Subject: Lockable front bezel for our 1U server

Our 1U rack servers stand in shared halls, where passers-by can pull a drive. We need a removable, lockable front bezel that covers the drive bays, lets cooling air in and carries our badge, a round face 25 mm across. We expect to fit 100,000 a year.

It sits between the server's ears, 445 mm apart inside, within the panel height of one EIA-310 unit (43.6 mm). It may reach 40 mm in front of the server's face and weigh 0.5 kg. Drive handles stand 10 mm out of that face, from 70 mm inside each ear.

Both ears have a ledge 3 mm in front of the face. Behind it, the right ear has two side slots, 10.5 mm high, 5 mm deep and 26 mm between centres. The left ledge has two 5.5 mm notches at the same heights and a 15 mm notch midway. There the ear has a pocket 8 mm high and 5 mm deep, with a retaining edge 10 mm in front of the face.

Staff must fit and remove it from the aisle, with the server running and no tool but the key. It should shut with a push and release at 20 N of thumb force or less. Locked, it must keep 2 mm of catch even if someone works a blade in at the end. It must hold a brief pull of 170 N at either end or 340 N in the middle, and a 100 N shove anywhere on its front or on the locked release.

The server draws 17 l/s of air through its front. No gap may be over 20 mm high, so that hands stay out. Shipping runs from -20 to 60 °C. Plastic pieces over 4 g must be UL 94 V-0.

We assemble in-house and buy from the trade's usual suppliers: sheet-metal shops, machinists, moulders, extruders, foundries and die casters, spring and wire makers, powder-metal firms, platers and painters.

## Design

**What the server and the hall ask**

The ears fix the plan: something rigid enters the right slots, and something that moves catches in the left pocket. A 340 N pull at mid-length puts 170 N on each end. A 100 N thumb on the locked release must end in metal. Sizes below run from the bezel's left end (x), its bottom edge (y) and the server's face (z).

**Design decisions**

1. **Hook at the right, latch at the left.** Two fixed hooks, 10 mm wide and reaching 4 mm, act as a loose hinge. Latches at both ends would double the mechanism and need both hands. The body is 444 mm long, so it has 1 mm of play between the ears. With all of that at one end, hook or bolt still catches 3 mm.

2. **A zinc beam below, open air above.** The frame is a beam about 20 mm high at mid-length, under five air openings.
   - In PC-ABS (about 2.4 GPa against zinc's 85) the same section would bow some 35 times as far.
   - An aluminium extrusion is stiff enough, but hooks, lock seat, bosses and sloping ends would all be machined or added.
   - Die-cast zinc forms them in one shot, and the 0.5 kg limit leaves room for it.
   - Walls are 1.8 mm. The bottom wall is 2.6 mm between the outer struts, and a 1.5 mm return along the grille's seam makes the beam a channel.
   - The rear edge rises to z = 12.5 mm between x = 68 and 376 mm, over the drive handles.

3. **A plastic grille.** Its volume is over 20 cm³. In zinc it would add more than 110 g and take the bezel past the 0.5 kg limit. V-0 PC-ABS keeps the mass down and meets the fire limit. It grows more than zinc: 194 mm from the centre × 43 × 10⁻⁶/K × 40 K = 0.33 mm. So a pin centres it at mid-length, its screw holes are slots, and each end has 0.8 mm of room.

4. **A steel rail along the top.** The longest span between its cradles is 86 mm. A 100 N hand at mid-span gives at most 100 × 86 / 4 / 2.65 mm³ = 810 MPa in a 3 mm bar. Plastic or mild steel would fail or stay bent; hard-drawn spring wire springs back.

5. **A sprung bolt that the lock blocks.** A cam lock alone could reach behind the ear, but then every closing would need the key. Instead, a bolt with a 33° ramp snaps in on a push, and the lock's cam only stands in its way.
   - The cam's tip stops 0.3 mm from the bolt's tail, so a blade gains 0.3 mm.
   - The tip's crown lies in line with the lock's axis, so a forced bolt doesn't turn the plug.

6. **An upright thumb slide with a rocker.** A pad fixed to the bolt would need no rocker. But 4.4 mm of pad and 5 mm of sideways travel need a slot 9.4 mm wide. Starting at the same left edge, it would run into the lock's recess. An upright slide needs 4.6 mm.
   - The rocker has two 7.5 mm arms. A 5 mm lift turns it 39° and draws the bolt 7.5 × (sin 28° + sin 10.9°) = 4.9 mm, or about 4.5 mm after play. The nose, 4 mm out, ends 0.5 mm inside the frame.
   - The rocker drives both ways, so the slide stands high while the ear holds the bolt in.

7. **A light spring.** Stainless wire of 0.5 mm, 4.6 mm over the coil, with 20 active coils gives 70,000 × 0.5⁴ / (8 × 4.1³ × 20) = 0.4 N/mm. Fitted at 24 mm from 30 mm free, it pushes with 2.4 N, and with 4.3 N when drawn. With 16 coils, a latch run dry, at a friction of 0.3, would need about 22 N of thumb and miss the target. With 20 it needs 22 × 16 / 20 = 17.6 N.

8. **The pull goes into the frame.** The ear presses the nose back. Its two fins stand on the sill of the frame's window, and a rib over the deck holds the inner end: 170 N × 3.5 / 12.4 mm is about 50 N there. The cover and the spring's stem carry none of it.

9. **The forced thumb goes into the cam.** With 100 N on the locked slide, the rocker's lever arms put 100 × 7.07 / 6.62 = 107 N on bolt and cam. The slide's driving tine is 3 mm thick: 100 N × 4.5 mm / (5.7 × 3² / 6 mm³) = 53 MPa, against about 65 MPa yield for acetal.

**How each piece is made at 100,000 a year**

- **Frame:** hot-chamber zinc die casting, painted. It asks for draft, cored bosses, a flat gate land, and two slides, for the bolt's window and the bottom openings.
- **Grille:** injection moulded. Core and cavity form the rail's bore by turns, so it needs no slide.
- **Top rail:** straightened wire, cut, chamfered and painted black.
- **Badge ring:** moulded ABS, chrome plated except on its staking posts.
- **Badge face:** blanked from 0.5 mm aluminium, painted black.
- **Lock surround:** moulded V-0 PC-ABS, with its gate in a hidden notch.
- **Release slider:** moulded acetal, which slides well on steel and zinc.
- **Rocker:** pressed and sintered steel, one thickness throughout; its pores hold grease.
- **Latch bolt:** zinc die casting, tumbled, black nickel.
- **Latch cover:** 1.5 mm galvanised steel from a progressive die.
- **Lock cam:** 1.2 mm C45 steel, blanked, tumbled and zinc plated.
- **Return spring:** coiled, with closed ends.
- **Bought:** four-pin tubular cam lock M12 × 1 with 90° turn, two keys, nut and toothed washer; eleven collar-head tapping screws ST2.9 × 9.5; one M3 × 5 and one M2.5 × 5 screw with locking patches.

**Order of assembly**

1. Stake the badge ring to the painted frame; bond in the face.
2. Push the rail lengthwise into the grille.
3. Set the grille on its pin from behind and drive ten screws, from the middle outward.
4. Bond in the surround; fit lock, washer and nut, then the cam and its screw.
5. Grease the latch. Lay in the slider, then the bolt with its spring, stem first, then the rocker.
6. Hook in the cover's toe; drive the bottom screw, then the rear one.
7. Latch, lock, pull and release on a gauge.

**Check against the brief**

| Target | Verdict |
|---|---|
| 445 mm between ears | met: 444 mm body |
| Ears' slots, notches and pocket | met: hooks 10 in 10.5 mm, tabs 5 in 5.5 and 14 in 15 mm, nose 7 in 8 mm; hooks and nose reach 4 of 5 mm sideways |
| 43.6 mm high, 40 mm deep | met: 41 and 35.5 mm |
| 0.5 kg | met: 0.43 kg |
| Handles 10 mm out | met at rest: frame at 12.5 mm, cradles at 13.4 mm, rail at 15.5 mm |
| Badge face 25 mm | met: 25 mm disc |
| No tool but the key; shuts with a push | no tool: met, a thumb works the slide; push, when unlocked: to be tested, as only 2.4 N snaps the bolt out |
| Catch of 2 mm, with a blade at work | met at nominal sizes: 4 - 1 - 0.3 = 2.7 mm; the tolerances of casting, ears and lock must be added up and stay within the other 0.7 mm |
| Release at 20 N | to be tested: estimated 4 to 11 N greased, 17.6 N dry |
| Pull of 170 and 340 N | to be tested: estimated 135 MPa and 3 mm of bow in the frame |
| 100 N on the front or the locked slide | to be tested |
| 17 l/s of air | to be tested: about 3,800 mm² clear, so 4.5 m/s |
| Gaps under 20 mm | met: 15.5 mm at most, between rail and server |
| -20 to 60 °C | met for the grille: 0.33 of 0.8 mm; glued joints and chromed badge to be tested |
| V-0 over 4 g | met: grille and surround are V-0; slider and badge ring, each under 1.5 cm³, weigh about 2 g at most |

Weak spots that stay open:
- **Grease.** If the latch runs dry, the thumb needs about 17.6 N, which leaves little margin. The bolt snaps out with only 2.4 N, so both are to be tested dry. If either fails, the bolt needs a dry-film coating.
- **Rail.** A 100 N shove at mid-length moves it back an estimated 4 mm. That is 1 mm past the frame's rear edge and 1.5 mm short of the drive handles. The cradles stand 2.1 mm further back than the rail, so their clearance under a shove is to be tested. If they touch the handles, the cradles must be shallower or the struts stiffer.
- **Slider.** Its fork has little margin under a forced thumb. If a tine stays bent in the test, the slider must be of glass-filled acetal.

design.py (build123d, millimetres) builds the pieces and their assembly, and ends with product, the parts list, where each made piece names the folder of its shop programs. Its other words: bodies: what moves as one, the first standing still; joins: how the copies of a body hold; joints: a tree, each at 0 in the pose drawn; stops: copies that meet at the end of a range; loops: pins that close a linkage; springs: their two ends; order: each copy with the way it comes from, and how far; show: about six seconds of the product at work; set: formed after fitting; along: threaded on before the wire is fixed; part_of: the larger machine; yearly: how many are made in a year; spec: the ratings, loads, sizes and flows of such a product; tools: tool points with their payload.

FILE: design.py
"""1U locking server bezel, lying on its back: x along the bar, +y up in the rack, +z toward the aisle."""
from functools import cache
from math import asin, atan2, cos, degrees, radians, sin, tan

from build123d import *


# Frame
LENGTH, HEIGHT, WALL = 444, 41, 1.8  # inside one EIA-310 rack unit of 44.45
REAR, ARCH, ARCH_X = 3, 12.5, (28, 68)  # the rear edge: its z at the ends and over the drives, and where it rises
END_Z, CROWN = 19, 33.5  # z of the face, at the ends and in the middle
KNEE_X, KNEE_R = 66, 50  # where the face starts to fall toward the ends
CREASE_Y, BROW_Z = 17.5, 19.5  # the bevel runs from the crease down to the top edge
EDGE_R, INNER_R, DRAFT, CORE_DRAFT = 1.5, 0.6, 0.75, 1.5
SEAM_X, SEAM_Y, ELBOW_Y, ELBOW_R, BEND_R = 27.5, 19.5, 33.5, 5, 25  # window for the grille
HOOK_Y, HOOK_W, TAB_W, CATCH = (7.5, 33.5), 10, 5, 4  # hooks, tabs and catch suit the server maker's own ears
GATE_W, GATE_H = 50, 1.2  # a flat land where the gate is trimmed off
SPINE_T, RETURN_T, RIB, SEAT_L, LOCK_PAD_Y = 2.6, 1.5, 1.3, 25, 36
BOSS_D, PILOT_D, TAPPING_L, TIP_ROOM = 5.8, 2.6, 9.5, 0.8  # cored holes for ST2.9 in zinc

# Grille and rail
SEAM_GAP, END_GAP, BORDER, BORDER_END, BORDER_R, OPENING_DRAFT = 0.3, 0.8, 3.5, 6, 1.2, 3
BEAD_H, HEM_W = 0.5, 0.8  # border and struts stand proud of a narrow hem along the seam
STRUT_X, STRUT_W, STRUT_T, ROOT_R, TIP_R = (84, 170), 13, 2.3, 2, 2.5
RAIL_D, RAIL_X, RAIL_Y, RAIL_Z, RAIL_GRIP, RAIL_LEAD = 3, 28.5, 38, 17, 2.8, 0.3
RAIL_BORE = 2.96  # a light push fit: the rail can't buzz, but slips when the plastic grows with heat
CRADLE_L, CRADLE_H, CRADLE_END = 2.5, 3.6, 2.1
GUSSET_T, GUSSET_Z, GUSSET_R = 1.7, 19.2, 10  # an arched web behind each strut bears a hand on the rail; its edge can be seen from aside
LUG_W, LUG_Y, LUG_Z, LUG_T, LUG_WALL = 14.5, 3.6, 25, 3, 2.5  # each strut runs on behind the frame as a lug
LUG_SCREW_Y, SCREW_HOLE, SCREW_SLOT = (7.5, 15.5), 3.4, 4.6
END_SCREW, END_LUG_X, END_LUG_Y = (24, 34, 14.3), (19.7, 32), (29.5, 38.4)  # and so does each tip
DATUM_Y, DATUM_D, DATUM_W = 14.5, 3, 7  # a pin at mid-length centres the grille

# Badge
BADGE_D, BADGE_Y, BADGE_H, SKIRT_H, SKIRT_T = 28.5, 20, 2, 6, 1.6
FACE_D, FACE_T, FACE_Z = 25, 0.5, 1.4
POST_D, POST_PITCH, POST_DROP, STAKE_D, STAKE_H = 3, 12, 6.5, 4.6, 1

# Lock and surround, measured along the sloping face
LOCK_X, LOCK_Y = 25, 17.3
SURROUND_R, SURROUND_LEFT, SURROUND_TOP, SURROUND_SLANT, SURROUND_CORNER = 11.7, 3.4, 33.5, 18, 2.5
PROUD, RECESS_D, RECESS, SLOT_W, SLOT_L = 1.2, 17, 1.6, 5.3, 18.6
POCKET, SUNK, FLARE, PILLOW_W = 1.6, 0.6, 15, 7  # the seats of surround and lock
STUB_X, STUB_W, STUB_ROOM = 13, 6, 0.8  # a notch under the surround's edge hides the stub of its gate
HEAD_D, HEAD_H, KEYWAY_D, KEYWAY_DEPTH, KEYPOST_D, NOTCH_W, PIN_D, PIN_CIRCLE = 15.5, 2.5, 8, 2, 5, 1.4, 1.5, 7.2
BARREL_D, BARREL_FLATS, BARREL_L, NUT_AF, NUT_T = 12, 11, 7.5, 14, 2  # miniature cam lock M12 x 1
WASHER_D, WASHER_T = 16.5, 0.5
SLEEVE_D, SPINDLE_D, SPINDLE_Z, TANG_D, TANG_FLATS, KEY_TURN, STOP_ARC = 9.4, 6.2, -5, 4.9, 3.6, 90, 30
CAM_REACH, CAM_W, CAM_T, CAM_HUB_R = 11.3, 10.4, 1.2, 4.3

# Slider
SLIDER_X, SLIDER_Y, PAD_W, PAD_L, LIFT = 9.5, 16, 4.4, 12.5, 5
PAD_TOP, GRIP_R, GRIP_PITCH, GRIP_RIBS, LIP_L, LIP_H = 0.4, 0.6, 1.8, 5, 2.4, 1.8
FLANGE_X, FLANGE_Y, FLANGE_Z, PAD_CORE = 2.8, (6.5, 28.8), 14.3, 5.5
FORK_X, FORK_WALL, FOOT_DRAFT = (4.8, 8.5), 2, 0.5
TINE_T, BRIDGE_T, NOTCH_R, FORK_R = 3, 1, 1.8, 1.2  # the fork's lower tine bears the thumb while the bolt is locked
TINE_CORE, TINE_CORE_D = (5.4, 4.8), 1.8

# Rocker, bolt, spring and cover. Pivot, knobs, feet, stem, nose and window are greased with a PTFE grease
PLAY, FIT = 0.2, 0.1  # a side
PIVOT, PIVOT_D, PILLAR_D, PILLAR_RIB = (14.5, 10), 3, 4.2, -55
ROCKER_T, HUB_D, KNOB_D, NECK_W, ARM, ARM_LEAN = 3, 6.6, 3.6, (3.8, 1.8), 7.5, 28  # equal arms, so that it fits either way up
BOLT_X, BOLT_Y, DECK_Y, DECK_T, TAIL_T, TAIL_H = 2, 20.5, (15.6, 26), 2.4, 2, 6.3
NOSE_W, NOSE_H, NOSE_RAMP, HEEL_L, HEEL_H, FIN_T, FIN_END, WINDOW_TAB = 7, 7, 33, 1.1, 0.35, 2.3, 4, 14
STEM_W, STEM_H, STEM_END, SEAT_X = 2, 3, 45.5, 39
STEM_ROOM = 1.2  # in front of the stem, so that a pull on the nose doesn't bend it
SPRING_D, SPRING_WIRE, SPRING_COILS, SPRING_FREE = 4.6, 0.5, 20, 30
COVER_T, COVER_Z, COVER_X, COVER_Y, COVER_R = 1.5, 7.1, (2.6, 41), (5.5, 35.5), 1.3
EAR_W, EAR_TOP, COLLAR_H, COVER_SCREW = 7, 17, 1, (15.2, 31)
SCREW_X, SIDE_SCREW_Z, SIDE_SCREW_D, SIDE_HEAD_D = 12.5, 12.5, 2.5, 5.6  # countersunk screw in the bottom wall
TOE_X, TOE_W, TOE_Y = 20, 3.5, 0.5  # the cover's toe, in a slot beside it

SLOPE = degrees(atan2(CROWN - END_Z, KNEE_X))
SWING = 2 * degrees(asin(LIFT / 2 / ARM))
THROW = ARM * (sin(radians(ARM_LEAN)) + sin(radians(SWING - ARM_LEAN)))
ARMS = Rot(0, 0, 180 + SWING / 2), Rot(0, 0, 90 + ARM_LEAN)
DECK_Z, TIP_X = COVER_Z + PLAY + DECK_T, SEAM_X + END_GAP
FACET = Plane(Pos(0, 0, END_Z) * Rot(0, -SLOPE, 0))
LOCK_AT = FACET.location * Pos(LOCK_X, LOCK_Y, PROUD - RECESS)
CAM_AT = LOCK_AT * Pos(0, 0, -BARREL_L - PLAY - CAM_T)
BADGE_AT = Pos(LENGTH / 2, BADGE_Y, CROWN)
BOLT_AT, SLIDER_AT, ROCKER_AT = Pos(0, 0, DECK_Z), Pos(0, 0, FLANGE_Z), Pos(*PIVOT, COVER_Z + PLAY)
LIFT_KNOB, THROW_KNOB = [(ROCKER_AT * arm * Pos(ARM, 0, ROCKER_T / 2)).position for arm in ARMS]
TAIL_X = THROW_KNOB.X + KNOB_D / 2 + FIT + TAIL_T
WASHER_AT = FACET.location * Pos(LOCK_X, LOCK_Y, -POCKET - WALL)
RAIL_AT = Pos(RAIL_X, RAIL_Y, RAIL_Z) * Rot(0, 90, 0)
SIDE_SCREW_AT = Pos(SCREW_X, 0, REAR) * Rot(-CORE_DRAFT, 0, 0) * Pos(0, 0, SIDE_SCREW_Z - REAR) * Rot(90, 0, 0)
POSTS = [(side * POST_PITCH / 2, -POST_DROP) for side in (-1, 1)]
UP = (Align.CENTER, Align.CENTER, Align.MIN)
DOWN = (Align.CENTER, Align.CENTER, Align.MAX)


def lean(height, angle):
    return height * tan(radians(angle))


def both_ends(points):
    """The points of the left half, then their mirror images."""
    return [*points, *((LENGTH - x, *rest) for x, *rest in reversed(points))]


def about(middle, width):
    return middle - width / 2, middle + width / 2


def patch(xs, ys):
    """A rectangle between two x and two y."""
    return Face(Wire.make_polygon([(xs[0], ys[0]), (xs[1], ys[0]), (xs[1], ys[1]), (xs[0], ys[1])]))


def ends(shape):
    """A shape at the left end, and its mirror image."""
    return [shape, shape.mirror(Plane.YZ.offset(LENGTH / 2))]


SPRING_L = SEAT_X - TAIL_X - lean(SPRING_D, CORE_DRAFT)
BEND_Y = WALL + lean(COVER_Z + COVER_R - REAR, CORE_DRAFT) + COVER_T + COVER_R  # where the cover's ear starts to bend
STRUTS = [x for x, in both_ends([(x,) for x in STRUT_X])]
LUG_SCREWS = [(x, y, LUG_Z) for x in STRUTS for y in LUG_SCREW_Y]
GRILLE_SCREWS = LUG_SCREWS + both_ends([END_SCREW])


def bar_section(inset=0, draft=DRAFT):
    """The bar seen from its end: top wall, bevel, crown and bottom wall."""
    with BuildSketch() as section:
        Polygon((-lean(2 * REAR, draft), -REAR), (HEIGHT + lean(2 * REAR, draft), -REAR),
                (HEIGHT - lean(BROW_Z - REAR, draft), BROW_Z), (CREASE_Y, CROWN), (lean(CROWN - REAR, draft), CROWN))
        offset(amount=-inset, kind=Kind.INTERSECTION)
    return section.sketch


def bar(inset, draft, radius):
    """The bar as a solid, or the room inside it."""
    with BuildPart() as body:
        with BuildSketch(Plane.XZ) as plan:
            Polygon(*both_ends([(KNEE_X, CROWN), (lean(END_Z - REAR, draft), END_Z), (-lean(2 * REAR, draft), -REAR)]))
            fillet(plan.vertices().group_by(Axis.Y)[-1], KNEE_R)
            offset(amount=-inset, kind=Kind.INTERSECTION)
        extrude(amount=2 * HEIGHT, both=True)
        with BuildSketch(Plane.YZ):
            add(bar_section(inset, draft))
        extrude(amount=2 * LENGTH, both=True, mode=Mode.INTERSECT)
        knees = body.edges().filter_by(Axis.Y).filter_by_position(Axis.X, ARCH_X[0], LENGTH - ARCH_X[0])
        fillet(body.edges().filter_by_position(Axis.Z, REAR, 2 * CROWN) - knees, radius)
    return body.part


def behind():
    """All that lies behind the frame's rear edge."""
    with BuildPart() as space:
        with BuildSketch(Plane.XZ):
            Polygon(*both_ends([(ARCH_X[1], ARCH), (ARCH_X[0], REAR), (-HEIGHT, REAR), (-HEIGHT, -HEIGHT)]))
        extrude(amount=2 * HEIGHT, both=True)
    return space.part


def seam(inset=0, short=0):
    """The outline between frame and grille, open toward the top, and so much shorter at each end."""
    with BuildSketch() as outline:
        Polygon(*both_ends([(SEAM_X + short, HEIGHT + 10), (SEAM_X + short, ELBOW_Y), (KNEE_X + short, SEAM_Y)]))
        fillet(outline.vertices().group_by(Axis.Y)[1], ELBOW_R)
        fillet(outline.vertices().group_by(Axis.Y)[0], BEND_R)
        offset(amount=-inset, kind=Kind.INTERSECTION)
    return outline.sketch


def surround_outline(grow=0):
    slant = radians(SURROUND_SLANT)
    top = Vector(LOCK_X + SURROUND_R * sin(slant), LOCK_Y + SURROUND_R * cos(slant))
    kink = (top.X - (SURROUND_TOP - top.Y) / tan(slant), SURROUND_TOP)
    low = LOCK_Y - SURROUND_R
    with BuildSketch() as outline:
        with BuildLine():
            Polyline(top, kink, (SURROUND_LEFT, SURROUND_TOP), (SURROUND_LEFT, low), (LOCK_X, low))
            ThreePointArc((LOCK_X, low), (LOCK_X + SURROUND_R, LOCK_Y), top)
        make_face()
        fillet(outline.vertices().sort_by(Axis.X)[:3], SURROUND_CORNER)
        offset(amount=grow)
    return outline.sketch


def pillows(grow=0):
    """The frame rises through the surround beside the lock's flats, so that the nut clamps metal"""
    with BuildPart() as seat:
        with BuildSketch(Plane.XY.offset(PROUD - RECESS)), Locations((LOCK_X, LOCK_Y)):
            Circle(HEAD_D / 2 - PLAY + grow)
            Rectangle(PILLOW_W + 2 * grow, 2 * HEAD_D, mode=Mode.INTERSECT)
        extrude(amount=RECESS - PROUD - POCKET, taper=-FLARE)
    return seat.part


@cache
def frame_room():
    """The hollow back of the frame, with its ribs, bosses and lock pad"""
    def pillar(place, d):
        return Solid.make_cone(d / 2, d / 2 + lean(CROWN, CORE_DRAFT), CROWN, Plane(Pos(place)))

    def rib(outline, z):
        return Solid.extrude_taper(Pos(0, 0, z) * outline, (0, 0, CROWN), -CORE_DRAFT)

    cover_boss, shoulder = (*COVER_SCREW, COVER_Z), COVER_Z + ROCKER_T + 2 * PLAY
    with BuildPart() as room:
        add(bar(WALL, CORE_DRAFT, INNER_R))
        # A thick bottom wall and a return along the seam make the bar a channel
        add(rib(patch((STRUTS[0], STRUTS[-1]), (0, SPINE_T)), REAR), mode=Mode.SUBTRACT)
        fillet(room.edges().sort_by_distance((LENGTH / 2, SPINE_T, CROWN))[0], INNER_R)
        with BuildSketch(Plane.XY.offset(LUG_Z)):
            add(seam(-RETURN_T))
        extrude(amount=CROWN - LUG_Z, taper=-CORE_DRAFT, mode=Mode.SUBTRACT)
        for x in STRUTS:  # the bosses for the grille are tied to the walls by ribs
            add(rib(patch(about(x, RIB), (0, LUG_SCREW_Y[1])), LUG_Z + 1), mode=Mode.SUBTRACT)
        x, y, z = END_SCREW
        add(ends(rib(patch((x, x + RIB), (y, HEIGHT)), z + 0.5)), mode=Mode.SUBTRACT)  # these also stop the rail
        add([pillar(place, BOSS_D) for place in (*GRILLE_SCREWS, cover_boss)], mode=Mode.SUBTRACT)
        for x in STRUTS:
            roots = room.edges().filter_by_position(Axis.X, x - BOSS_D, x + BOSS_D).filter_by_position(Axis.Z, LUG_Z + 1.5, CROWN)
            fillet(roots.filter_by(lambda edge: edge.bounding_box().size.X < 2 * BOSS_D and edge.bounding_box().size.Z < 0.01), 0.4)
        add(pillar((LENGTH / 2, DATUM_Y, RAIL_Z - 0.5), DATUM_D), mode=Mode.SUBTRACT)
        with BuildSketch(FACET.offset(-WALL / 2)):  # pad under the pocket, run into walls and spring seat
            Polygon((0, 0), (SEAT_X + RIB, 0), (SEAT_X + RIB, SEAT_L), (END_SCREW[0], LOCK_PAD_Y), (0, LOCK_PAD_Y), align=None)
        extrude(amount=-POCKET - WALL / 2, taper=FLARE, mode=Mode.SUBTRACT)
        add([pillar((*PIVOT, shoulder), PILLAR_D), rib(Pos(PIVOT) * Rot(0, 0, PILLAR_RIB) * patch((0, 2 * PIVOT[1]), about(0, RIB)), shoulder)], mode=Mode.SUBTRACT)
        with Locations((*PIVOT, shoulder)):  # the rocker's pivot
            Cone(PIVOT_D / 2 - lean(ROCKER_T, DRAFT), PIVOT_D / 2, ROCKER_T + 2 * PLAY, align=DOWN, mode=Mode.SUBTRACT)
        x, y = COVER_SCREW  # this rib holds the bolt down, against a pull on its nose
        add(rib(patch(about(x - RIB, RIB), (BOLT_Y + NOSE_W / 2 + 0.5, y)), DECK_Z + FIT), mode=Mode.SUBTRACT)
        add(rib(patch((SEAT_X, SEAT_X + RIB), (0, SEAT_L)), COVER_Z), mode=Mode.SUBTRACT)  # the spring's seat
        with BuildSketch(Plane.XY.offset(DECK_Z + STEM_H / 2 + STEM_ROOM)), Locations((SEAT_X, BOLT_Y)):  # its notch guides the stem
            Rectangle(4 * RIB, STEM_W + 2 * FIT)
        extrude(amount=-COVER_Z, taper=-CORE_DRAFT)
        for places, grip in ((GRILLE_SCREWS, LUG_T), ([cover_boss], COVER_T)):
            with Locations(*places):
                Cone(PILOT_D / 2 + 0.05, PILOT_D / 2 - 0.05, TAPPING_L - grip + TIP_ROOM, align=UP)
    return room.part


def bolt_window():
    """The opening in the left end wall, which guides the bolt and takes the pull on it"""
    with BuildPart() as window:
        with BuildSketch(Plane.YZ.offset(WALL + 0.5)), Locations((BOLT_Y, DECK_Z + FIT / 2 - NOSE_H / 2)):
            RectangleRounded(NOSE_W + 2 * PLAY, NOSE_H + PLAY + FIT, 0.3)
        extrude(amount=-2 * WALL, taper=-CORE_DRAFT)
    return window.part


def bottom_openings():
    """The countersunk hole and the slot in the bottom wall, which hold the latch cover."""
    with BuildPart() as openings:
        with Locations(SIDE_SCREW_AT):
            Cylinder(SIDE_HEAD_D / 2, WALL, align=UP)
            Cone(0.5, SIDE_HEAD_D / 2, SIDE_HEAD_D / 2 - 0.5, align=DOWN)
            Cone(SIDE_SCREW_D / 2 + 0.15, SIDE_SCREW_D / 2 + 0.3, WALL + 0.5, align=DOWN)
        with BuildSketch(Plane.XZ.offset(-WALL - 0.5)), Locations((TOE_X, COVER_Z - COVER_T / 2)):
            RectangleRounded(TOE_W + 4 * PLAY, COVER_T + 2 * PLAY, 0.4)
        extrude(amount=2 * WALL, taper=-CORE_DRAFT)
    return openings.part


def grille_window(draft=DRAFT):
    """The window for the grille: it follows the seam at the return's edge, and widens toward the front."""
    with BuildPart() as window:
        with BuildSketch():
            add(seam(lean(LUG_Z, draft)))
        extrude(amount=CROWN + 1, taper=-draft)
    return window.part


def wall_reliefs():
    """The top wall's ends lean back, to let the grille in from behind"""
    with BuildPart() as reliefs:
        with BuildSketch(Plane.XY.offset(REAR)), Locations(*both_ends([(SEAM_X + 0.5, HEIGHT - 1)])):
            Rectangle(5, 8)
        extrude(amount=RAIL_Z - REAR, taper=5)
    return reliefs.part


def make_frame():
    with BuildPart() as frame:
        add(bar(0, DRAFT, EDGE_R))
        add([frame_room(), behind(), grille_window(), wall_reliefs()], mode=Mode.SUBTRACT)
        with Locations((LENGTH / 2, WALL / 4, ARCH)):  # gate land
            Box(GATE_W, WALL / 2, GATE_H, align=UP)
        with BuildSketch(FACET):  # pocket for the surround
            add(surround_outline(SEAM_GAP))
        extrude(amount=-POCKET, taper=FLARE, mode=Mode.SUBTRACT)
        add(FACET.location * pillows())
        with BuildSketch(Plane.XY.offset(FLANGE_Z)):
            with Locations(((FACET.location * Pos(LOCK_X, 0, -POCKET - WALL / 2)).position.X, LOCK_Y)):
                Circle(BARREL_D / 2 + PLAY + FIT)  # double-flat hole for the M12 x 1 lock, which stands aslant in it
                Rectangle(2 * BARREL_D, BARREL_FLATS, mode=Mode.INTERSECT)
            with Locations((SLIDER_X, SLIDER_Y + LIFT / 2)):  # its ends stop the slider
                RectangleRounded(PAD_W + 2 * FIT, PAD_L + LIFT, 0.5)
        extrude(amount=CROWN, taper=-DRAFT, mode=Mode.SUBTRACT)
        with Locations(BADGE_AT), Locations(*POSTS):  # holes for the badge's posts
            Cone(POST_D / 2 + FIT, POST_D / 2 + PLAY, WALL, align=DOWN, mode=Mode.SUBTRACT)
        with BuildSketch(Plane.XY.offset(REAR)):  # locating tabs at the left, hooks at the right
            with Locations((WALL / 2, BOLT_Y)):
                Rectangle(WALL, WINDOW_TAB)
            for y in HOOK_Y:
                with Locations((WALL / 2, y)):
                    Rectangle(WALL, TAB_W)
                with Locations((LENGTH + (CATCH - WALL) / 2, y)):
                    Rectangle(WALL + CATCH, HOOK_W)
        extrude(amount=-REAR, taper=3)
        chamfer(frame.edges().group_by(Axis.Z)[0].group_by(Axis.X)[-1], CATCH / 2)
        chamfer(frame.edges().group_by(Axis.Z)[0].filter_by(Axis.X).group_by(Axis.X)[0], 1)
        add([bolt_window(), bottom_openings()], mode=Mode.SUBTRACT)
    return frame.part


@cache
def openings():
    """The five air openings between border and struts."""
    with BuildPart() as air:
        with BuildSketch(Plane.XY.offset(END_SCREW[2] - LUG_T)) as plan:
            add(seam(BORDER + PLAY))
            with Locations((LENGTH / 2, HEIGHT)):
                Rectangle(LENGTH - 2 * (SEAM_X + BORDER_END + PLAY), 2 * HEIGHT, mode=Mode.INTERSECT)
            with Locations(*((x, HEIGHT / 2) for x in STRUTS)):
                Rectangle(STRUT_W + 2 * PLAY, 2 * HEIGHT, mode=Mode.SUBTRACT)
            sides = plan.edges().filter_by(Axis.Y)
            fillet([side.vertices().sort_by(Axis.Y)[0] for side in sides], ROOT_R)
        extrude(amount=CROWN, taper=-OPENING_DRAFT)
    return air.part


def grille_room():
    """The hollows beside each strut's gusset and in its lug"""
    low, high, slant = SEAM_Y + BORDER + PLAY, RAIL_Y - RAIL_GRIP, lean(CROWN - RAIL_Z, CORE_DRAFT)
    with BuildPart() as room:
        with BuildSketch(*(Plane.YZ.offset(x) for x in STRUTS)):
            Polygon((low, RAIL_Z), (high, RAIL_Z), (high - slant, CROWN), (low + slant, CROWN))
            add(bar_section(STRUT_T), mode=Mode.INTERSECT)
        extrude(amount=STRUT_W / 2 + 2 * ROOT_R, both=True)
        with BuildPart(mode=Mode.SUBTRACT):
            with BuildSketch(Plane.XY.offset(RAIL_Z)), Locations(*((x, HEIGHT / 2) for x in STRUTS)):
                Rectangle(GUSSET_T, HEIGHT)
            extrude(amount=CROWN - RAIL_Z, taper=-DRAFT)
            with BuildSketch(Plane.YZ), Locations(((low + high) / 2, GUSSET_Z - GUSSET_R)):
                Circle(GUSSET_R)
            extrude(amount=LENGTH, mode=Mode.SUBTRACT)
        with BuildSketch(Plane.XY.offset(RAIL_Z)), Locations(*((x, LUG_Y - 1) for x in STRUTS)):
            RectangleRounded(LUG_W - 2 * LUG_WALL, SEAM_Y + SEAM_GAP - LUG_Y + 1, 0.8, align=(Align.CENTER, Align.MIN))
        extrude(amount=LUG_Z - LUG_T - RAIL_Z, taper=3)
        with BuildSketch(*(Plane(Pos(place)) for place in GRILLE_SCREWS)):  # slots take up the scatter of the moulding's length
            SlotOverall(SCREW_SLOT, SCREW_HOLE)
        extrude(amount=-LUG_T, taper=-DRAFT)
    return room.part


def rail_bore():
    return Solid.make_cylinder(RAIL_BORE / 2, LENGTH, Plane((0, RAIL_Y, RAIL_Z), z_dir=(1, 0, 0)))

def rail_grooves():
    """Struts and tips are open behind the rail, and the cradles beside them are open in front of it"""
    r, depth = RAIL_BORE / 2, RAIL_Z - END_SCREW[2] + LUG_T
    with BuildPart() as grooves:
        with BuildSketch(Plane.YZ), Locations((RAIL_Y, RAIL_Z)):
            Circle(r)
            Trapezoid(RAIL_BORE + 2 * lean(depth, DRAFT), depth, 90 - DRAFT, align=(Align.CENTER, Align.MAX))
        extrude(amount=LENGTH)
        with BuildSketch(Plane.XZ):
            Polygon(*both_ends([(TIP_X, RAIL_Z + r), (TIP_X - lean(depth + r, 3), RAIL_Z - depth)]))
        extrude(amount=-HEIGHT, mode=Mode.INTERSECT)
        add(openings(), mode=Mode.SUBTRACT)
    return grooves.part


def cradles():
    """They reach out behind the rail from each strut and tip, and bear a hand that pushes on it."""
    half = [(STRUT_W / 2, -RAIL_GRIP), (STRUT_W / 2 + CRADLE_L, -CRADLE_END), (STRUT_W / 2 + CRADLE_L, CRADLE_END), (STRUT_W / 2, RAIL_GRIP)]
    with BuildPart() as backs:
        with BuildSketch(Plane.YZ.offset(TIP_X)), Locations((RAIL_Y, RAIL_Z)):
            RectangleRounded(2 * RAIL_GRIP, 2 * CRADLE_H, TIP_R - 0.5)
            Rectangle(2 * RAIL_GRIP, CRADLE_H, align=(Align.CENTER, Align.MAX), mode=Mode.INTERSECT)
        extrude(amount=LENGTH - 2 * TIP_X)
        with BuildSketch(), Locations(*both_ends([(x, RAIL_Y) for x in (SEAM_X + BORDER_END - STRUT_W / 2, *STRUT_X)])):
            Polygon(*half, *((-x, -y) for x, y in half))
        extrude(amount=CROWN, mode=Mode.INTERSECT)
    return backs.part


def make_grille():
    with BuildPart() as hem:  # cut from the border, it leaves the hem flush with the frame
        with BuildSketch(Plane.YZ):
            add(patch((0, HEIGHT + 1), (BROW_Z, CROWN + 1)))
            add(bar_section(), mode=Mode.SUBTRACT)
        extrude(amount=LENGTH)
        with BuildSketch(Plane.XY.offset(RAIL_Z)):
            add(seam(SEAM_GAP + HEM_W, END_GAP - SEAM_GAP))
        extrude(amount=CROWN, taper=DRAFT, mode=Mode.SUBTRACT)
    with BuildPart() as grille:
        with BuildSketch(Plane.XY.offset(RAIL_Z)):
            add(seam(SEAM_GAP, END_GAP - SEAM_GAP))
        extrude(amount=CROWN - RAIL_Z, taper=DRAFT)
        with BuildSketch(Plane.YZ) as section:
            add(Pos(0, BEAD_H) * bar_section())
            fillet(section.vertices().sort_by_distance((HEIGHT, BROW_Z))[0], TIP_R)
        extrude(amount=LENGTH, mode=Mode.INTERSECT)
        add(openings(), mode=Mode.SUBTRACT)
        bevel = grille.faces().filter_by(lambda face: face.normal_at().Z > 0.8).sort_by(SortBy.AREA)[-1]
        fillet([edge for edge in bevel.edges() if openings().distance_to(edge @ 0.5) < 0.01], BORDER_R)
        add(hem.part, mode=Mode.SUBTRACT)
        step = TIP_X, SEAM_X + BORDER_END + CRADLE_L
        with BuildSketch(Plane.XY.offset(RAIL_Z)):  # each tip steps back to its lug, which also backs the cradle
            add(ends(patch(step, (END_LUG_Y[0], RAIL_Y))))
        extrude(amount=-LUG_T)
        with BuildSketch(Plane.XY.offset(END_SCREW[2])):
            add(ends(patch(END_LUG_X, END_LUG_Y)) + ends(patch(step, (END_SCREW[1], END_LUG_Y[1]))))
        extrude(amount=-LUG_T, taper=DRAFT)
        add(cradles())
        with BuildSketch(Plane.XY.offset(RAIL_Z)), Locations(*((x, LUG_Y) for x in STRUTS)):  # screw lugs
            RectangleRounded(LUG_W, SEAM_Y + BORDER / 2 - LUG_Y, 0.4, align=(Align.CENTER, Align.MIN))
        extrude(amount=LUG_Z - RAIL_Z, taper=DRAFT)
        with BuildSketch(Plane.XY.offset(RAIL_Z)), Locations((LENGTH / 2, DATUM_Y)):  # eye for the frame's pin
            Circle(DATUM_W / 2)
            Rectangle(DATUM_W, SEAM_Y + BORDER / 2 - DATUM_Y, align=(Align.CENTER, Align.MIN))
            Circle(DATUM_D / 2 + PLAY, mode=Mode.SUBTRACT)
        extrude(amount=LUG_WALL, taper=DRAFT)
        add([grille_room(), rail_grooves()], mode=Mode.SUBTRACT)
        add(rail_bore(), mode=Mode.SUBTRACT)
    return grille.part


def make_top_rail():
    with BuildPart() as rail:
        Cylinder(RAIL_D / 2, LENGTH - 2 * RAIL_X, align=UP)
        chamfer(rail.edges().filter_by(GeomType.CIRCLE), RAIL_LEAD)
    return rail.part


def badge_seat():
    """What the badge is cut away by, to sit over the crown, the bevel and the border."""
    crease, edge = CREASE_Y + PLAY - BADGE_Y, SEAM_Y + BORDER - BADGE_Y
    fall = (edge - crease) * (CROWN - BROW_Z) / (HEIGHT - CREASE_Y)
    with BuildPart() as seat:
        with BuildSketch(Plane.YZ):
            Polygon((-BADGE_D, -SKIRT_H), (edge + PLAY, -SKIRT_H), (edge, 2 * BEAD_H - fall), (crease, 0), (-BADGE_D, 0))
        extrude(amount=BADGE_D, both=True)
    return seat.part


def make_badge_ring():
    r, slant = BADGE_D / 2, lean(SKIRT_H, CORE_DRAFT)
    with BuildPart() as ring:
        with BuildSketch(Plane.XZ) as profile:
            Polygon((0, 0), (r - SKIRT_T - slant, 0), (r - SKIRT_T, -SKIRT_H), (r, -SKIRT_H),
                    (r - lean(SKIRT_H + BADGE_H, CORE_DRAFT), BADGE_H), (FACE_D / 2 + 0.2, BADGE_H), (FACE_D / 2 + 0.1, FACE_Z), (0, FACE_Z))
            fillet(profile.vertices().group_by(Axis.Y)[-1].sort_by(Axis.X)[-1], 0.6)
            fillet(profile.vertices().group_by(Axis.Y)[-1].sort_by(Axis.X)[0], 0.3)
        revolve(axis=Axis.Z)
        add(badge_seat(), mode=Mode.SUBTRACT)
        with Locations(*POSTS):  # posts, heat staked behind the frame
            Cylinder(POST_D / 2, WALL, align=DOWN)
            with Locations((0, 0, -WALL)):
                Cone(POST_D / 2, STAKE_D / 2, STAKE_H, align=DOWN)
    return ring.part


def make_badge_face():
    with BuildPart() as face:
        Cylinder(FACE_D / 2, FACE_T, align=UP)
    return face.part


def surround_slot():
    """The slider's slot, which widens toward the back."""
    x = SLIDER_X / cos(radians(SLOPE)) + lean(PROUD, SLOPE)
    with BuildPart() as slot:
        with BuildSketch(Plane.XY.offset(PROUD)), Locations((x, SLIDER_Y + LIFT / 2)):
            RectangleRounded(SLOT_W, SLOT_L, 0.8)
        extrude(amount=-PROUD - POCKET, taper=-SLOPE)
    return slot.part


def make_lock_surround():
    with BuildPart() as surround:
        with BuildSketch(Plane.XY.offset(-SUNK)) as outline:
            add(surround_outline())
        extrude(amount=SUNK + PROUD, taper=3)
        fillet(surround.edges().group_by(Axis.Z)[-1], 0.8)
        extrude(outline.sketch, amount=SUNK - POCKET, taper=FLARE)
        with BuildSketch(Plane.XY.offset(-SUNK)), Locations((STUB_X, LOCK_Y - SURROUND_R)):
            Rectangle(STUB_W, 2 * STUB_ROOM)
        extrude(amount=-POCKET, taper=-CORE_DRAFT, mode=Mode.SUBTRACT)
        with Locations((LOCK_X, LOCK_Y, PROUD)):
            Cone(RECESS_D / 2 - 0.3, RECESS_D / 2, RECESS, align=DOWN, mode=Mode.SUBTRACT)
            Hole(BARREL_D / 2 + PLAY)
        add([surround_slot(), pillows(PLAY)], mode=Mode.SUBTRACT)
    return surround.part


def make_release_slider():
    face = Plane(SLIDER_AT.inverse() * FACET.location * Pos(0, SLIDER_Y, 0))
    gap = KNOB_D + 2 * FIT
    across, fork = (FLANGE_X, SLIDER_X + PAD_W / 2), (LIFT_KNOB.Y - gap / 2 - TINE_T, LIFT_KNOB.Y + gap / 2 + FORK_WALL)
    with BuildPart() as notch:  # cut from the fork, it leaves an arch between the tines
        with BuildSketch(Plane.XY.offset(-BRIDGE_T)), Locations((FORK_X[1], LIFT_KNOB.Y)):
            SlotOverall(2 * (FORK_X[1] - FORK_X[0]), gap)
        extrude(amount=-FLANGE_Z, taper=-FOOT_DRAFT)
        fillet(notch.edges().group_by(Axis.Z)[-1], NOTCH_R)
    with BuildPart() as thumb:  # cut from the pad, it leaves the ribs and the lip
        with BuildSketch(Plane(face.origin + PAD_TOP * face.z_dir, face.y_dir, face.x_dir)):
            Rectangle(2 * PAD_L, PAD_L, align=(Align.CENTER, Align.MIN))
            with Locations((-LIP_L / 2, 0)), GridLocations(GRIP_PITCH, 0, GRIP_RIBS, 1):
                Circle(GRIP_R, mode=Mode.SUBTRACT)
            with Locations(((PAD_L - LIP_L) / 2, 0)):
                RectangleRounded(LIP_L, 2 * LIP_H, 0.9, mode=Mode.SUBTRACT)
        extrude(amount=2 * SLIDER_X)
    with BuildPart() as slider:
        with BuildSketch() as flange:  # the flange runs behind the frame
            add([patch(across, FLANGE_Y), patch((FLANGE_X, FORK_X[1]), fork)])
            fillet(flange.vertices().group_by(Axis.X)[0], 0.4)
            fillet(flange.vertices().sort_by_distance((FORK_X[1], FLANGE_Y[0]))[0], FORK_R)
        extrude(amount=PAD_L / 3, taper=FOOT_DRAFT)
        split(bisect_by=face.offset(-POCKET - WALL - PLAY), keep=Keep.BOTTOM)
        with BuildSketch(), Locations((SLIDER_X, SLIDER_Y)):
            RectangleRounded(PAD_W, PAD_L, 0.8)
        extrude(amount=PAD_L, taper=FOOT_DRAFT)
        add(thumb.part, mode=Mode.SUBTRACT)
        with BuildSketch() as feet:  # two feet run on the cover, astride the bolt; the lower is a fork for the rocker
            add([patch((FLANGE_X, FORK_X[1]), fork), patch(across, (FLANGE_Y[1] - FORK_WALL, FLANGE_Y[1]))])
            fillet(feet.vertices().filter_by_position(Axis.X, 0, SLIDER_X) - feet.vertices().group_by(Axis.Y)[1], 0.4)
        extrude(amount=COVER_Z + PLAY - FLANGE_Z, taper=FOOT_DRAFT)
        add(notch.part, mode=Mode.SUBTRACT)
        fillet(slider.edges().sort_by_distance((FORK_X[0], fork[1], 0))[0], FORK_R)
        with BuildSketch(), Locations((SLIDER_X, SLIDER_Y)):  # cored from behind
            SlotOverall(PAD_L - 3, PAD_W - 2.8, rotation=90)
        extrude(amount=PAD_CORE, taper=DRAFT, mode=Mode.SUBTRACT)
        with BuildSketch(), Locations(TINE_CORE):  # the lower tine's root is cored from the front, under the frame
            Circle(TINE_CORE_D / 2)
        extrude(amount=PAD_CORE, taper=-CORE_DRAFT, mode=Mode.SUBTRACT)
    return slider.part


def make_rocker():
    """A bell crank, which turns the slider's lift into the bolt's throw"""
    with BuildPart() as rocker:
        with BuildSketch() as plan:
            Circle(HUB_D / 2)
            with Locations(*ARMS):
                Polygon((0, -NECK_W[0] / 2), (ARM, -NECK_W[1] / 2), (ARM, NECK_W[1] / 2), (0, NECK_W[0] / 2), align=None)
                with Locations((ARM, 0)):
                    Circle(KNOB_D / 2)
            offset(amount=0.6)  # round inside corners
            offset(amount=-0.6)
            Circle(PIVOT_D / 2 + FIT, mode=Mode.SUBTRACT)
        extrude(amount=ROCKER_T)
    return rocker.part


def make_latch_bolt():
    """A deck with a ramped nose, a notch for the rocker, a tail for the lock's cam and a stem for the spring"""
    nose, notch = about(BOLT_Y, NOSE_W), about(THROW_KNOB.X, KNOB_D + 2 * FIT)
    heel = HEEL_H - NOSE_H
    with BuildPart() as bolt:
        with BuildSketch() as plan:  # its shoulder meets the end wall
            add([patch((-CATCH, TAIL_X), nose), patch((BOLT_X, TAIL_X), (BOLT_Y, DECK_Y[1])), patch((notch[0] - TAIL_T, TAIL_X), DECK_Y)])
            add(patch(notch, (0, PIVOT[1] + ARM + KNOB_D / 2 + 2 * PLAY)), mode=Mode.SUBTRACT)
            fillet(plan.vertices().filter_by_position(Axis.X, BOLT_X + 1, TAIL_X), 0.5)
        extrude(amount=-DECK_T, taper=DRAFT)
        with BuildSketch():  # two fins carry the ramp and stand on the window's sill
            add(patch((-CATCH, FIN_END), nose))
        extrude(amount=-NOSE_H, taper=DRAFT)
        with BuildSketch(Plane.XY.offset(-DECK_T)):
            add(patch((-2 * CATCH, 2 * FIN_END), about(BOLT_Y, NOSE_W - 2 * FIN_T)))
        extrude(amount=-NOSE_H, taper=-CORE_DRAFT, mode=Mode.SUBTRACT)
        with BuildSketch(Plane.XZ):  # a shallow heel lifts the nose onto the sill
            Polygon((-lean(NOSE_H, NOSE_RAMP), heel + NOSE_H), (-2 * CATCH, -NOSE_H), (HEEL_L, -NOSE_H), (0, heel), align=None)
        extrude(amount=-HEIGHT, mode=Mode.SUBTRACT)
        with BuildSketch() as tail:
            add(patch((notch[1], TAIL_X), (DECK_Y[0], nose[1])))
            fillet(tail.vertices().group_by(Axis.Y)[0], 0.5)
        extrude(amount=TAIL_H, taper=DRAFT)
        with BuildSketch(Plane.YZ.offset(STEM_END)), Locations((BOLT_Y, 0)):
            RectangleRounded(STEM_W, STEM_H, 0.6)
        extrude(amount=TAIL_X - TAIL_T / 2 - STEM_END)
        chamfer(bolt.edges().group_by(Axis.X)[-1], 0.4)
    return bolt.part


def make_return_spring():
    with BuildPart() as spring:
        Cylinder(SPRING_D / 2, SPRING_L, align=UP)
        Hole(SPRING_D / 2 - SPRING_WIRE)
    return spring.part


def cover_corners(ear_y):
    """The cover's outline, with its ear reaching out to ear_y, and a bay for the bolt's fins."""
    (x0, x1), (y0, y1) = COVER_X, COVER_Y
    ear, toe = about(SCREW_X, EAR_W), about(TOE_X, TOE_W)
    bay, (low, high) = FIN_END + CATCH + WALL, about(BOLT_Y, NOSE_W + 4 * PLAY)
    return [(x0, y0), (ear[0], y0), (ear[0], ear_y), (ear[1], ear_y), (ear[1], y0), (toe[0], y0), (toe[0], TOE_Y), (toe[1], TOE_Y), (toe[1], y0),
            (x1, y0), (x1, SEAT_L), (toe[1], y1), (x0, y1), (x0, high), (bay, high), (bay, low - WALL), (x0, low - WALL)]


def make_latch_cover():
    """The track of slider and bolt, which shuts in the latch"""
    with BuildPart() as cover:
        with BuildSketch(Plane.XY.offset(COVER_Z)) as plan:
            Polygon(*cover_corners(BEND_Y))
            fillet(plan.vertices().filter_by(lambda v: abs(v.X - SCREW_X) > EAR_W / 2 + 1 or v.Y > PIVOT[1]), COVER_R)
            with Locations(COVER_SCREW):
                Circle(SCREW_HOLE / 2, mode=Mode.SUBTRACT)
        extrude(amount=-COVER_T)
        root = cover.faces().filter_by(Axis.Y).sort_by_distance((SCREW_X, BEND_Y, COVER_Z))[0]
        revolve(root, Axis((0, BEND_Y, COVER_Z + COVER_R), (-1, 0, 0)), 90 + CORE_DRAFT)
        extrude(cover.faces().sort_by(Axis.Z)[-1], amount=EAR_TOP - COVER_Z - COVER_R)
        fillet(cover.faces().sort_by(Axis.Z)[-1].edges().sort_by(SortBy.LENGTH)[:2], COVER_R)
        with Locations(SIDE_SCREW_AT * Pos(0, 0, -WALL)):  # drawn collar, tapped M2.5
            Cylinder((SIDE_SCREW_D + COVER_T) / 2, COVER_T + COLLAR_H, align=DOWN)
            Cylinder(SIDE_SCREW_D / 2, 2 * (COVER_T + COLLAR_H), mode=Mode.SUBTRACT)
    return cover.part


def sector(inner, outer, start, end):
    """A piece of a ring, between two angles."""
    with BuildSketch() as piece:
        with BuildLine():
            a, b = (CenterArc((0, 0), r, start, end - start) for r in (inner, outer))
            Line(a @ 0, b @ 0)
            Line(a @ 1, b @ 1)
        make_face()
    return piece.sketch


def make_lock_cam():
    """Locked, it points at the bolt's tail; its shoulders meet the lug of the lock"""
    with BuildPart() as cam:
        with BuildSketch() as plan:
            Rectangle(CAM_W, CAM_REACH + 1, align=(Align.CENTER, Align.MIN))
            Circle(CAM_REACH, mode=Mode.INTERSECT)
            fillet(plan.vertices().group_by(Axis.Y)[-1], 1.5)
            Circle(CAM_W / 2)
            add(sector(CAM_HUB_R, CAM_W, 270 - STOP_ARC / 2 - KEY_TURN, 270 + STOP_ARC / 2), mode=Mode.SUBTRACT)
        extrude(amount=CAM_T)
        with BuildSketch():
            Circle(TANG_D / 2)
            Rectangle(TANG_FLATS, TANG_D, mode=Mode.INTERSECT)
        extrude(amount=CAM_T, mode=Mode.SUBTRACT)
    return cam.part


def make_lock_body():
    with BuildPart() as body:
        Cylinder(BARREL_D / 2, BARREL_L, align=DOWN)
        Box(BARREL_D, BARREL_FLATS, BARREL_L, align=DOWN, mode=Mode.INTERSECT)
        Cylinder(HEAD_D / 2, HEAD_H, align=UP)
        fillet(body.edges().group_by(Axis.Z)[-1], 1.2)
        with Locations((0, 0, HEAD_H)):
            CounterBoreHole(SPINDLE_D / 2, KEYWAY_D / 2, HEAD_H - SPINDLE_Z)
            with PolarLocations(KEYWAY_D / 2, 2, 90, 2 * KEY_TURN):  # the key comes out at either notch
                Box(2.4, NOTCH_W, KEYWAY_DEPTH, align=DOWN, mode=Mode.SUBTRACT)
        with Locations((0, 0, SPINDLE_Z)):  # the lip in front of this bore keeps the pins in
            Cylinder(SLEEVE_D / 2, HEAD_H - KEYWAY_DEPTH / 2 - SPINDLE_Z, align=UP, mode=Mode.SUBTRACT)
        with BuildSketch(Plane.XY.offset(-BARREL_L)):
            add(sector(CAM_HUB_R + PLAY, BARREL_FLATS / 2 - 0.1, 270 - STOP_ARC / 2, 270 + STOP_ARC / 2))
        extrude(amount=-CAM_T - PLAY)
    return body.part


def pin_places():
    return [Rot(0, 0, 45 + 90 * k) * Pos(PIN_CIRCLE / 2, 0, HEAD_H - KEYWAY_DEPTH) for k in range(4)]


def make_lock_plug():
    floor, end = HEAD_H - KEYWAY_DEPTH, -BARREL_L - PLAY
    sleeve, spindle, post = SLEEVE_D / 2 - 0.05, SPINDLE_D / 2 - 0.05, KEYPOST_D / 2
    with BuildPart() as plug:
        with BuildSketch(Plane.XZ):
            Polygon((0, end), (spindle, end), (spindle, SPINDLE_Z), (sleeve, SPINDLE_Z), (sleeve, floor), (post, floor), (post, HEAD_H), (0, HEAD_H))
        revolve(axis=Axis.Z)
        chamfer(plug.edges().group_by(Axis.Z)[-1], 0.3)
        with Locations((0, post, HEAD_H)):  # the key drives the post by this notch
            Cylinder(NOTCH_W / 2, KEYWAY_DEPTH, align=DOWN, mode=Mode.SUBTRACT)
        with Locations(*pin_places()):
            add(make_lock_pin(), mode=Mode.SUBTRACT)
        with BuildSketch(Plane.XY.offset(end)):
            Circle(TANG_D / 2 - 0.05)
            Rectangle(TANG_FLATS - 0.1, TANG_D, mode=Mode.INTERSECT)
        extrude(amount=0.1 - CAM_T)
        with Locations((0, 0, end - CAM_T)):
            Cylinder(1.5, 6, align=UP, mode=Mode.SUBTRACT)  # M3
    return plug.part


def make_lock_pin():
    with BuildPart() as pin:
        Cylinder(PIN_D / 2, KEYWAY_DEPTH)
    return pin.part


def make_lock_washer():
    with BuildPart() as washer:
        Cylinder(WASHER_D / 2, WASHER_T, align=DOWN)
        Hole(BARREL_D / 2 + 0.1)
    return washer.part


def make_lock_nut():
    with BuildPart() as nut:
        with BuildSketch():
            RegularPolygon(NUT_AF / 2, 6, major_radius=False)
            Circle(BARREL_D / 2, mode=Mode.SUBTRACT)
        extrude(amount=-NUT_T)
    return nut.part


def pan_screw(d, length, head_d, tip_d, tip_l, head_h=2.4, collar_d=0):
    with BuildPart() as screw:
        with BuildSketch(Plane.XZ) as profile:
            Polygon((0, -length), (tip_d / 2, -length), (d / 2, tip_l - length), (d / 2, 0), (head_d / 2, 0), (head_d / 2, head_h), (0, head_h))
            fillet(profile.vertices().group_by(Axis.Y)[-1].sort_by(Axis.X)[-1], head_h / 2)
        revolve(axis=Axis.Z)
        if collar_d:
            Cylinder(collar_d / 2, 0.6, align=UP)
        with Locations((0, 0, head_h)), PolarLocations(0, 2, 0, 180):
            Box(d, 0.7, head_h / 2, align=DOWN, mode=Mode.SUBTRACT)
    return screw.part


def make_tapping_screw():
    """Driven to 0.7 Nm, of which the thread takes 0.4, so that the collar presses the plastic with less than 15 MPa."""
    return pan_screw(2.9, TAPPING_L, 5.5, 0.6, 2.3, collar_d=7.5)


def make_cam_screw():
    return pan_screw(3, 5, 5.6, 2.3, 0.35)

def make_side_screw():
    r, head = SIDE_SCREW_D / 2, SIDE_HEAD_D / 2
    with BuildPart() as screw:
        with BuildSketch(Plane.XZ):
            Polygon((0, -5), (r, -5), (r, r - head), (head, 0), (0, 0))
        revolve(axis=Axis.Z)
        with BuildSketch():
            RegularPolygon(0.75, 6, major_radius=False)
        extrude(amount=-1.1, mode=Mode.SUBTRACT)
    return screw.part


if __name__ == "__main__":
    screw, pin, flip = make_tapping_screw(), make_lock_pin(), Rot(180, 0, 0)
    assembly = Compound(children=[
        Location() * make_frame(),  # Frame-1
        Location() * make_grille(),  # Grille-1
        RAIL_AT * make_top_rail(),  # Top rail-1
        *[Pos(x, y, z - LUG_T) * flip * screw for x, y, z in GRILLE_SCREWS],  # Tapping screw
        BADGE_AT * make_badge_ring(),  # Badge ring-1
        BADGE_AT * Pos(0, 0, FACE_Z) * make_badge_face(),  # Badge face-1
        FACET.location * make_lock_surround(),  # Lock surround-1
        LOCK_AT * make_lock_body(),  # Lock body-1
        LOCK_AT * make_lock_plug(),  # Lock plug-1
        *[LOCK_AT * place * pin for place in pin_places()],  # Lock pin
        WASHER_AT * make_lock_washer(),  # Lock washer-1
        WASHER_AT * Pos(0, 0, -WASHER_T) * make_lock_nut(),  # Lock nut-1
        CAM_AT * make_lock_cam(),  # Lock cam-1
        CAM_AT * flip * make_cam_screw(),  # Cam screw, thread lock-1
        SLIDER_AT * make_release_slider(),  # Release slider-1
        ROCKER_AT * make_rocker(),  # Rocker-1
        BOLT_AT * make_latch_bolt(),  # Latch bolt-1
        BOLT_AT * Pos(TAIL_X, BOLT_Y) * Rot(0, 90, 0) * make_return_spring(),  # Return spring-1
        Location() * make_latch_cover(),  # Latch cover-1
        Pos(*COVER_SCREW, COVER_Z - COVER_T) * flip * screw,  # Tapping screw-11
        SIDE_SCREW_AT * make_side_screw(),  # Side screw, thread lock-1
    ])

LOCK = "tubular cam lock M12 x 1 x 7.5, 4 pins, 90 degrees, 2 keys"
LOCK_PINS = [f"Lock pin-{k}" for k in range(1, 5)]
OUT, IN = FACET.z_dir, -FACET.z_dir
product = {
    "name": "1U locking server bezel",
    "yearly": 100000,
    "part_of": "1U rack server",
    "pieces": {
        "Frame": {"folder": "frame", "material": "zinc", "finish": "#858b93 paint"},
        "Grille": {"folder": "grille", "material": "PC-ABS V0", "finish": "#2b2b2d plastic"},
        "Top rail": {"folder": "top_rail", "material": "spring steel", "finish": "black paint"},
        "Badge ring": {"folder": "badge_ring", "material": "ABS", "finish": "chrome", "set": True},
        "Badge face": {"folder": "badge_face", "material": "aluminium 5052-H32", "finish": "black paint"},
        "Lock surround": {"folder": "lock_surround", "material": "PC-ABS V0", "finish": "#45484b plastic"},
        "Release slider": {"folder": "release_slider", "material": "acetal (POM)", "finish": "#262628 plastic"},
        "Rocker": {"folder": "rocker", "material": "sintered steel", "finish": "blackened steel"},
        "Latch bolt": {"folder": "latch_bolt", "material": "zinc", "finish": "#3a3a3c nickel"},
        "Return spring": {"folder": "return_spring", "material": "stainless steel 304", "finish": "stainless steel"},
        "Latch cover": {"folder": "latch_cover", "material": "galvanised steel DX51D", "finish": "zinc steel",
                        "threads": [{"male": False, "d": SIDE_SCREW_D, "pitch": 0.45, "from": (SIDE_SCREW_AT * Pos(0, 0, -WALL)).position,
                                     "to": (SIDE_SCREW_AT * Pos(0, 0, -WALL - COVER_T - COLLAR_H)).position}]},
        "Lock cam": {"folder": "lock_cam", "material": "steel C45", "finish": "zinc steel"},
        "Lock body": {"bought": LOCK, "material": "brass", "finish": "#17171b paint", "grams": 7,
                      "threads": [{"male": True, "d": BARREL_D, "pitch": 1, "from": [0, 0, 0], "to": [0, 0, -BARREL_L]}]},
        "Lock plug": {"bought": LOCK, "material": "brass", "finish": "#17171b paint", "grams": 3,
                      "threads": [{"male": False, "d": 3, "pitch": 0.5, "from": [0, 0, -BARREL_L - PLAY - CAM_T + 0.1], "to": [0, 0, -BARREL_L - PLAY - CAM_T + 6]}]},
        "Lock pin": {"bought": LOCK, "material": "brass", "finish": "brass", "grams": 0.03},
        "Lock washer": {"bought": "internal tooth lock washer 12.2 x 16.5 x 0.5", "material": "spring steel", "finish": "zinc steel", "grams": 0.3},
        "Lock nut": {"bought": "mounting nut M12 x 1, 14 across flats", "material": "brass", "finish": "nickel", "grams": 1.1,
                     "threads": [{"male": False, "d": BARREL_D, "pitch": 1, "from": [0, 0, 0], "to": [0, 0, -NUT_T]}]},
        "Cam screw, thread lock": {"bought": "ISO7045 M3x5"},  # both machine screws come with a dry locking patch
        "Tapping screw": {"bought": "collar head tapping screw DIN 968 ST2.9 x 9.5", "material": "bolt steel 23MnB4", "finish": "zinc steel", "grams": 0.8,
                          "threads": [{"male": True, "d": 2.9, "pitch": -1.1, "from": [0, 0, 0], "to": [0, 0, -TAPPING_L]}]},
        "Side screw, thread lock": {"bought": "ISO10642 M2.5x5", "finish": "zinc steel"},
    },
    "bodies": {"frame": ["Frame-1"], "plug": ["Lock plug-1", *LOCK_PINS, "Lock cam-1", "Cam screw, thread lock-1"],
               "slider": ["Release slider-1"], "rocker": ["Rocker-1"], "bolt": ["Latch bolt-1"]},
    "joins": [["Grille-1", "Top rail-1", "press"], ["Badge ring-1", "Frame-1", "stake"], ["Badge face-1", "Badge ring-1", "glue"], ["Lock surround-1", "Frame-1", "glue"]],
    "joints": [
        {"name": "lock", "type": "hinge", "on": "frame", "moves": "plug", "at": LOCK_AT.position, "axis": OUT, "range": [0, KEY_TURN]},
        # Slider, rocker and bolt have these ranges only while unlocked: the cam stops the bolt after 0.3
        {"name": "release", "type": "slide", "on": "frame", "moves": "slider", "at": [SLIDER_X, SLIDER_Y, FLANGE_Z], "axis": [0, 1, 0], "range": [0, LIFT]},
        {"name": "swing", "type": "hinge", "on": "frame", "moves": "rocker", "at": ROCKER_AT.position, "axis": [0, 0, -1], "range": [0, SWING]},
        # The rocker drives both ways: while the server's ear holds the bolt in, the slider stands high and shows it
        {"name": "latch", "type": "slide", "on": "frame", "moves": "bolt", "at": [TAIL_X, BOLT_Y, DECK_Z], "axis": [1, 0, 0], "range": [0, THROW]},
    ],
    "stops": [{"joint": "lock", "at": at, "between": ["Lock cam-1", "Lock body-1"]} for at in (0, KEY_TURN)]
    + [{"joint": "release", "at": at, "between": ["Release slider-1", "Frame-1"]} for at in (0, LIFT)]
    + [{"joint": "latch", "at": 0, "between": ["Latch bolt-1", "Frame-1"]}],
    "loops": [{"between": ["slider", "rocker"], "type": "slot", "at": LIFT_KNOB, "axis": [0, 0, 1], "along": [1, 0, 0]},
              {"between": ["bolt", "rocker"], "type": "slot", "at": THROW_KNOB, "axis": [0, 0, 1], "along": [0, 1, 0]}],
    "springs": [{"copy": "Return spring-1", "from": ["bolt", [TAIL_X, BOLT_Y, DECK_Z]], "to": ["frame", [TAIL_X + SPRING_L, BOLT_Y, DECK_Z]]}],
    "order": [
        {"put": ["Frame-1"]},
        {"put": ["Badge ring-1"], "from": [0, 0, 1], "travel": 10},
        {"put": ["Badge face-1"], "from": [0, 0, 1], "travel": 5},
        {"group": "grille", "steps": [{"put": ["Grille-1"]}, {"put": ["Top rail-1"], "from": [-1, 0, 0], "travel": LENGTH}]},
        {"put": ["@grille"], "from": [0, 0, -1], "travel": 35},
        {"put": [f"Tapping screw-{k}" for k in range(1, 11)], "from": [0, 0, -1], "travel": 30},
        {"put": ["Lock surround-1"], "from": OUT, "travel": 20},
        {"put": ["Lock body-1", "Lock plug-1", *LOCK_PINS], "from": OUT, "travel": 25},
        {"put": ["Lock washer-1"], "from": IN, "travel": 25},
        {"put": ["Lock nut-1"], "from": IN, "travel": 25},
        {"put": ["Lock cam-1"], "from": IN, "travel": 20},
        {"put": ["Cam screw, thread lock-1"], "from": IN, "travel": 20},
        {"put": ["Release slider-1"], "from": [0, 0, -1], "travel": 25},
        {"group": "bolt", "steps": [{"put": ["Latch bolt-1"]}, {"put": ["Return spring-1"], "from": [1, 0, 0], "travel": 30}]},
        {"put": ["@bolt"], "path": [[CATCH, 0, 0], [WALL + PLAY, 0, -CATCH], [0, 0, -20]]},  # stem first, against the spring
        {"put": ["Rocker-1"], "from": [0, 0, -1], "travel": 15},
        {"put": ["Latch cover-1"], "path": [[0, WALL - PLAY, 0], [0, 0, -20]]},
        {"put": ["Side screw, thread lock-1"], "from": Plane(SIDE_SCREW_AT).z_dir, "travel": 10},
        {"put": ["Tapping screw-11"], "from": [0, 0, -1], "travel": 20},
    ],
    "show": [{"move": {"release": LIFT}, "seconds": 1.2}, {"move": {"release": 0}, "seconds": 0.6},
             {"move": {"lock": KEY_TURN}, "seconds": 1.2}, {"move": {"lock": 0}, "seconds": 1.2},
             {"move": {"release": LIFT}, "seconds": 1.2}, {"move": {"release": 0}, "seconds": 0.6}],
    "spec": {
        "size": [LENGTH + 2 * CATCH, HEIGHT, CROWN + BADGE_H], "grams": 430,
        # It takes the key; the left end swings out first, then the hooks are drawn out to the left
        "swap": {"pull": [0, 0, 1], "grip": "Frame-1", "release": "release", "tools": False},
        "air": {"in": [0, 0, 1], "watts": 300, "rise": 15},  # the server's heat: the bezel has none
        "work": [{"drive": "release", "by": "finger", "out": "latch", "travel": THROW}],
        # All loads are brief, and the hooks bear the same pull as the bolt
        "loads": [{"on": "Latch bolt-1", "newtons": 170, "way": [0, 0, -1], "at": [-CATCH / 2, BOLT_Y, DECK_Z]},  # a pull on the locked bezel
                  {"on": "Top rail-1", "newtons": 100, "way": [0, 0, -1], "at": [LENGTH / 2, RAIL_Y, RAIL_Z]},  # a hand on the rail
                  {"joint": "release", "newtons": 100}],  # a thumb's full force
    },
}
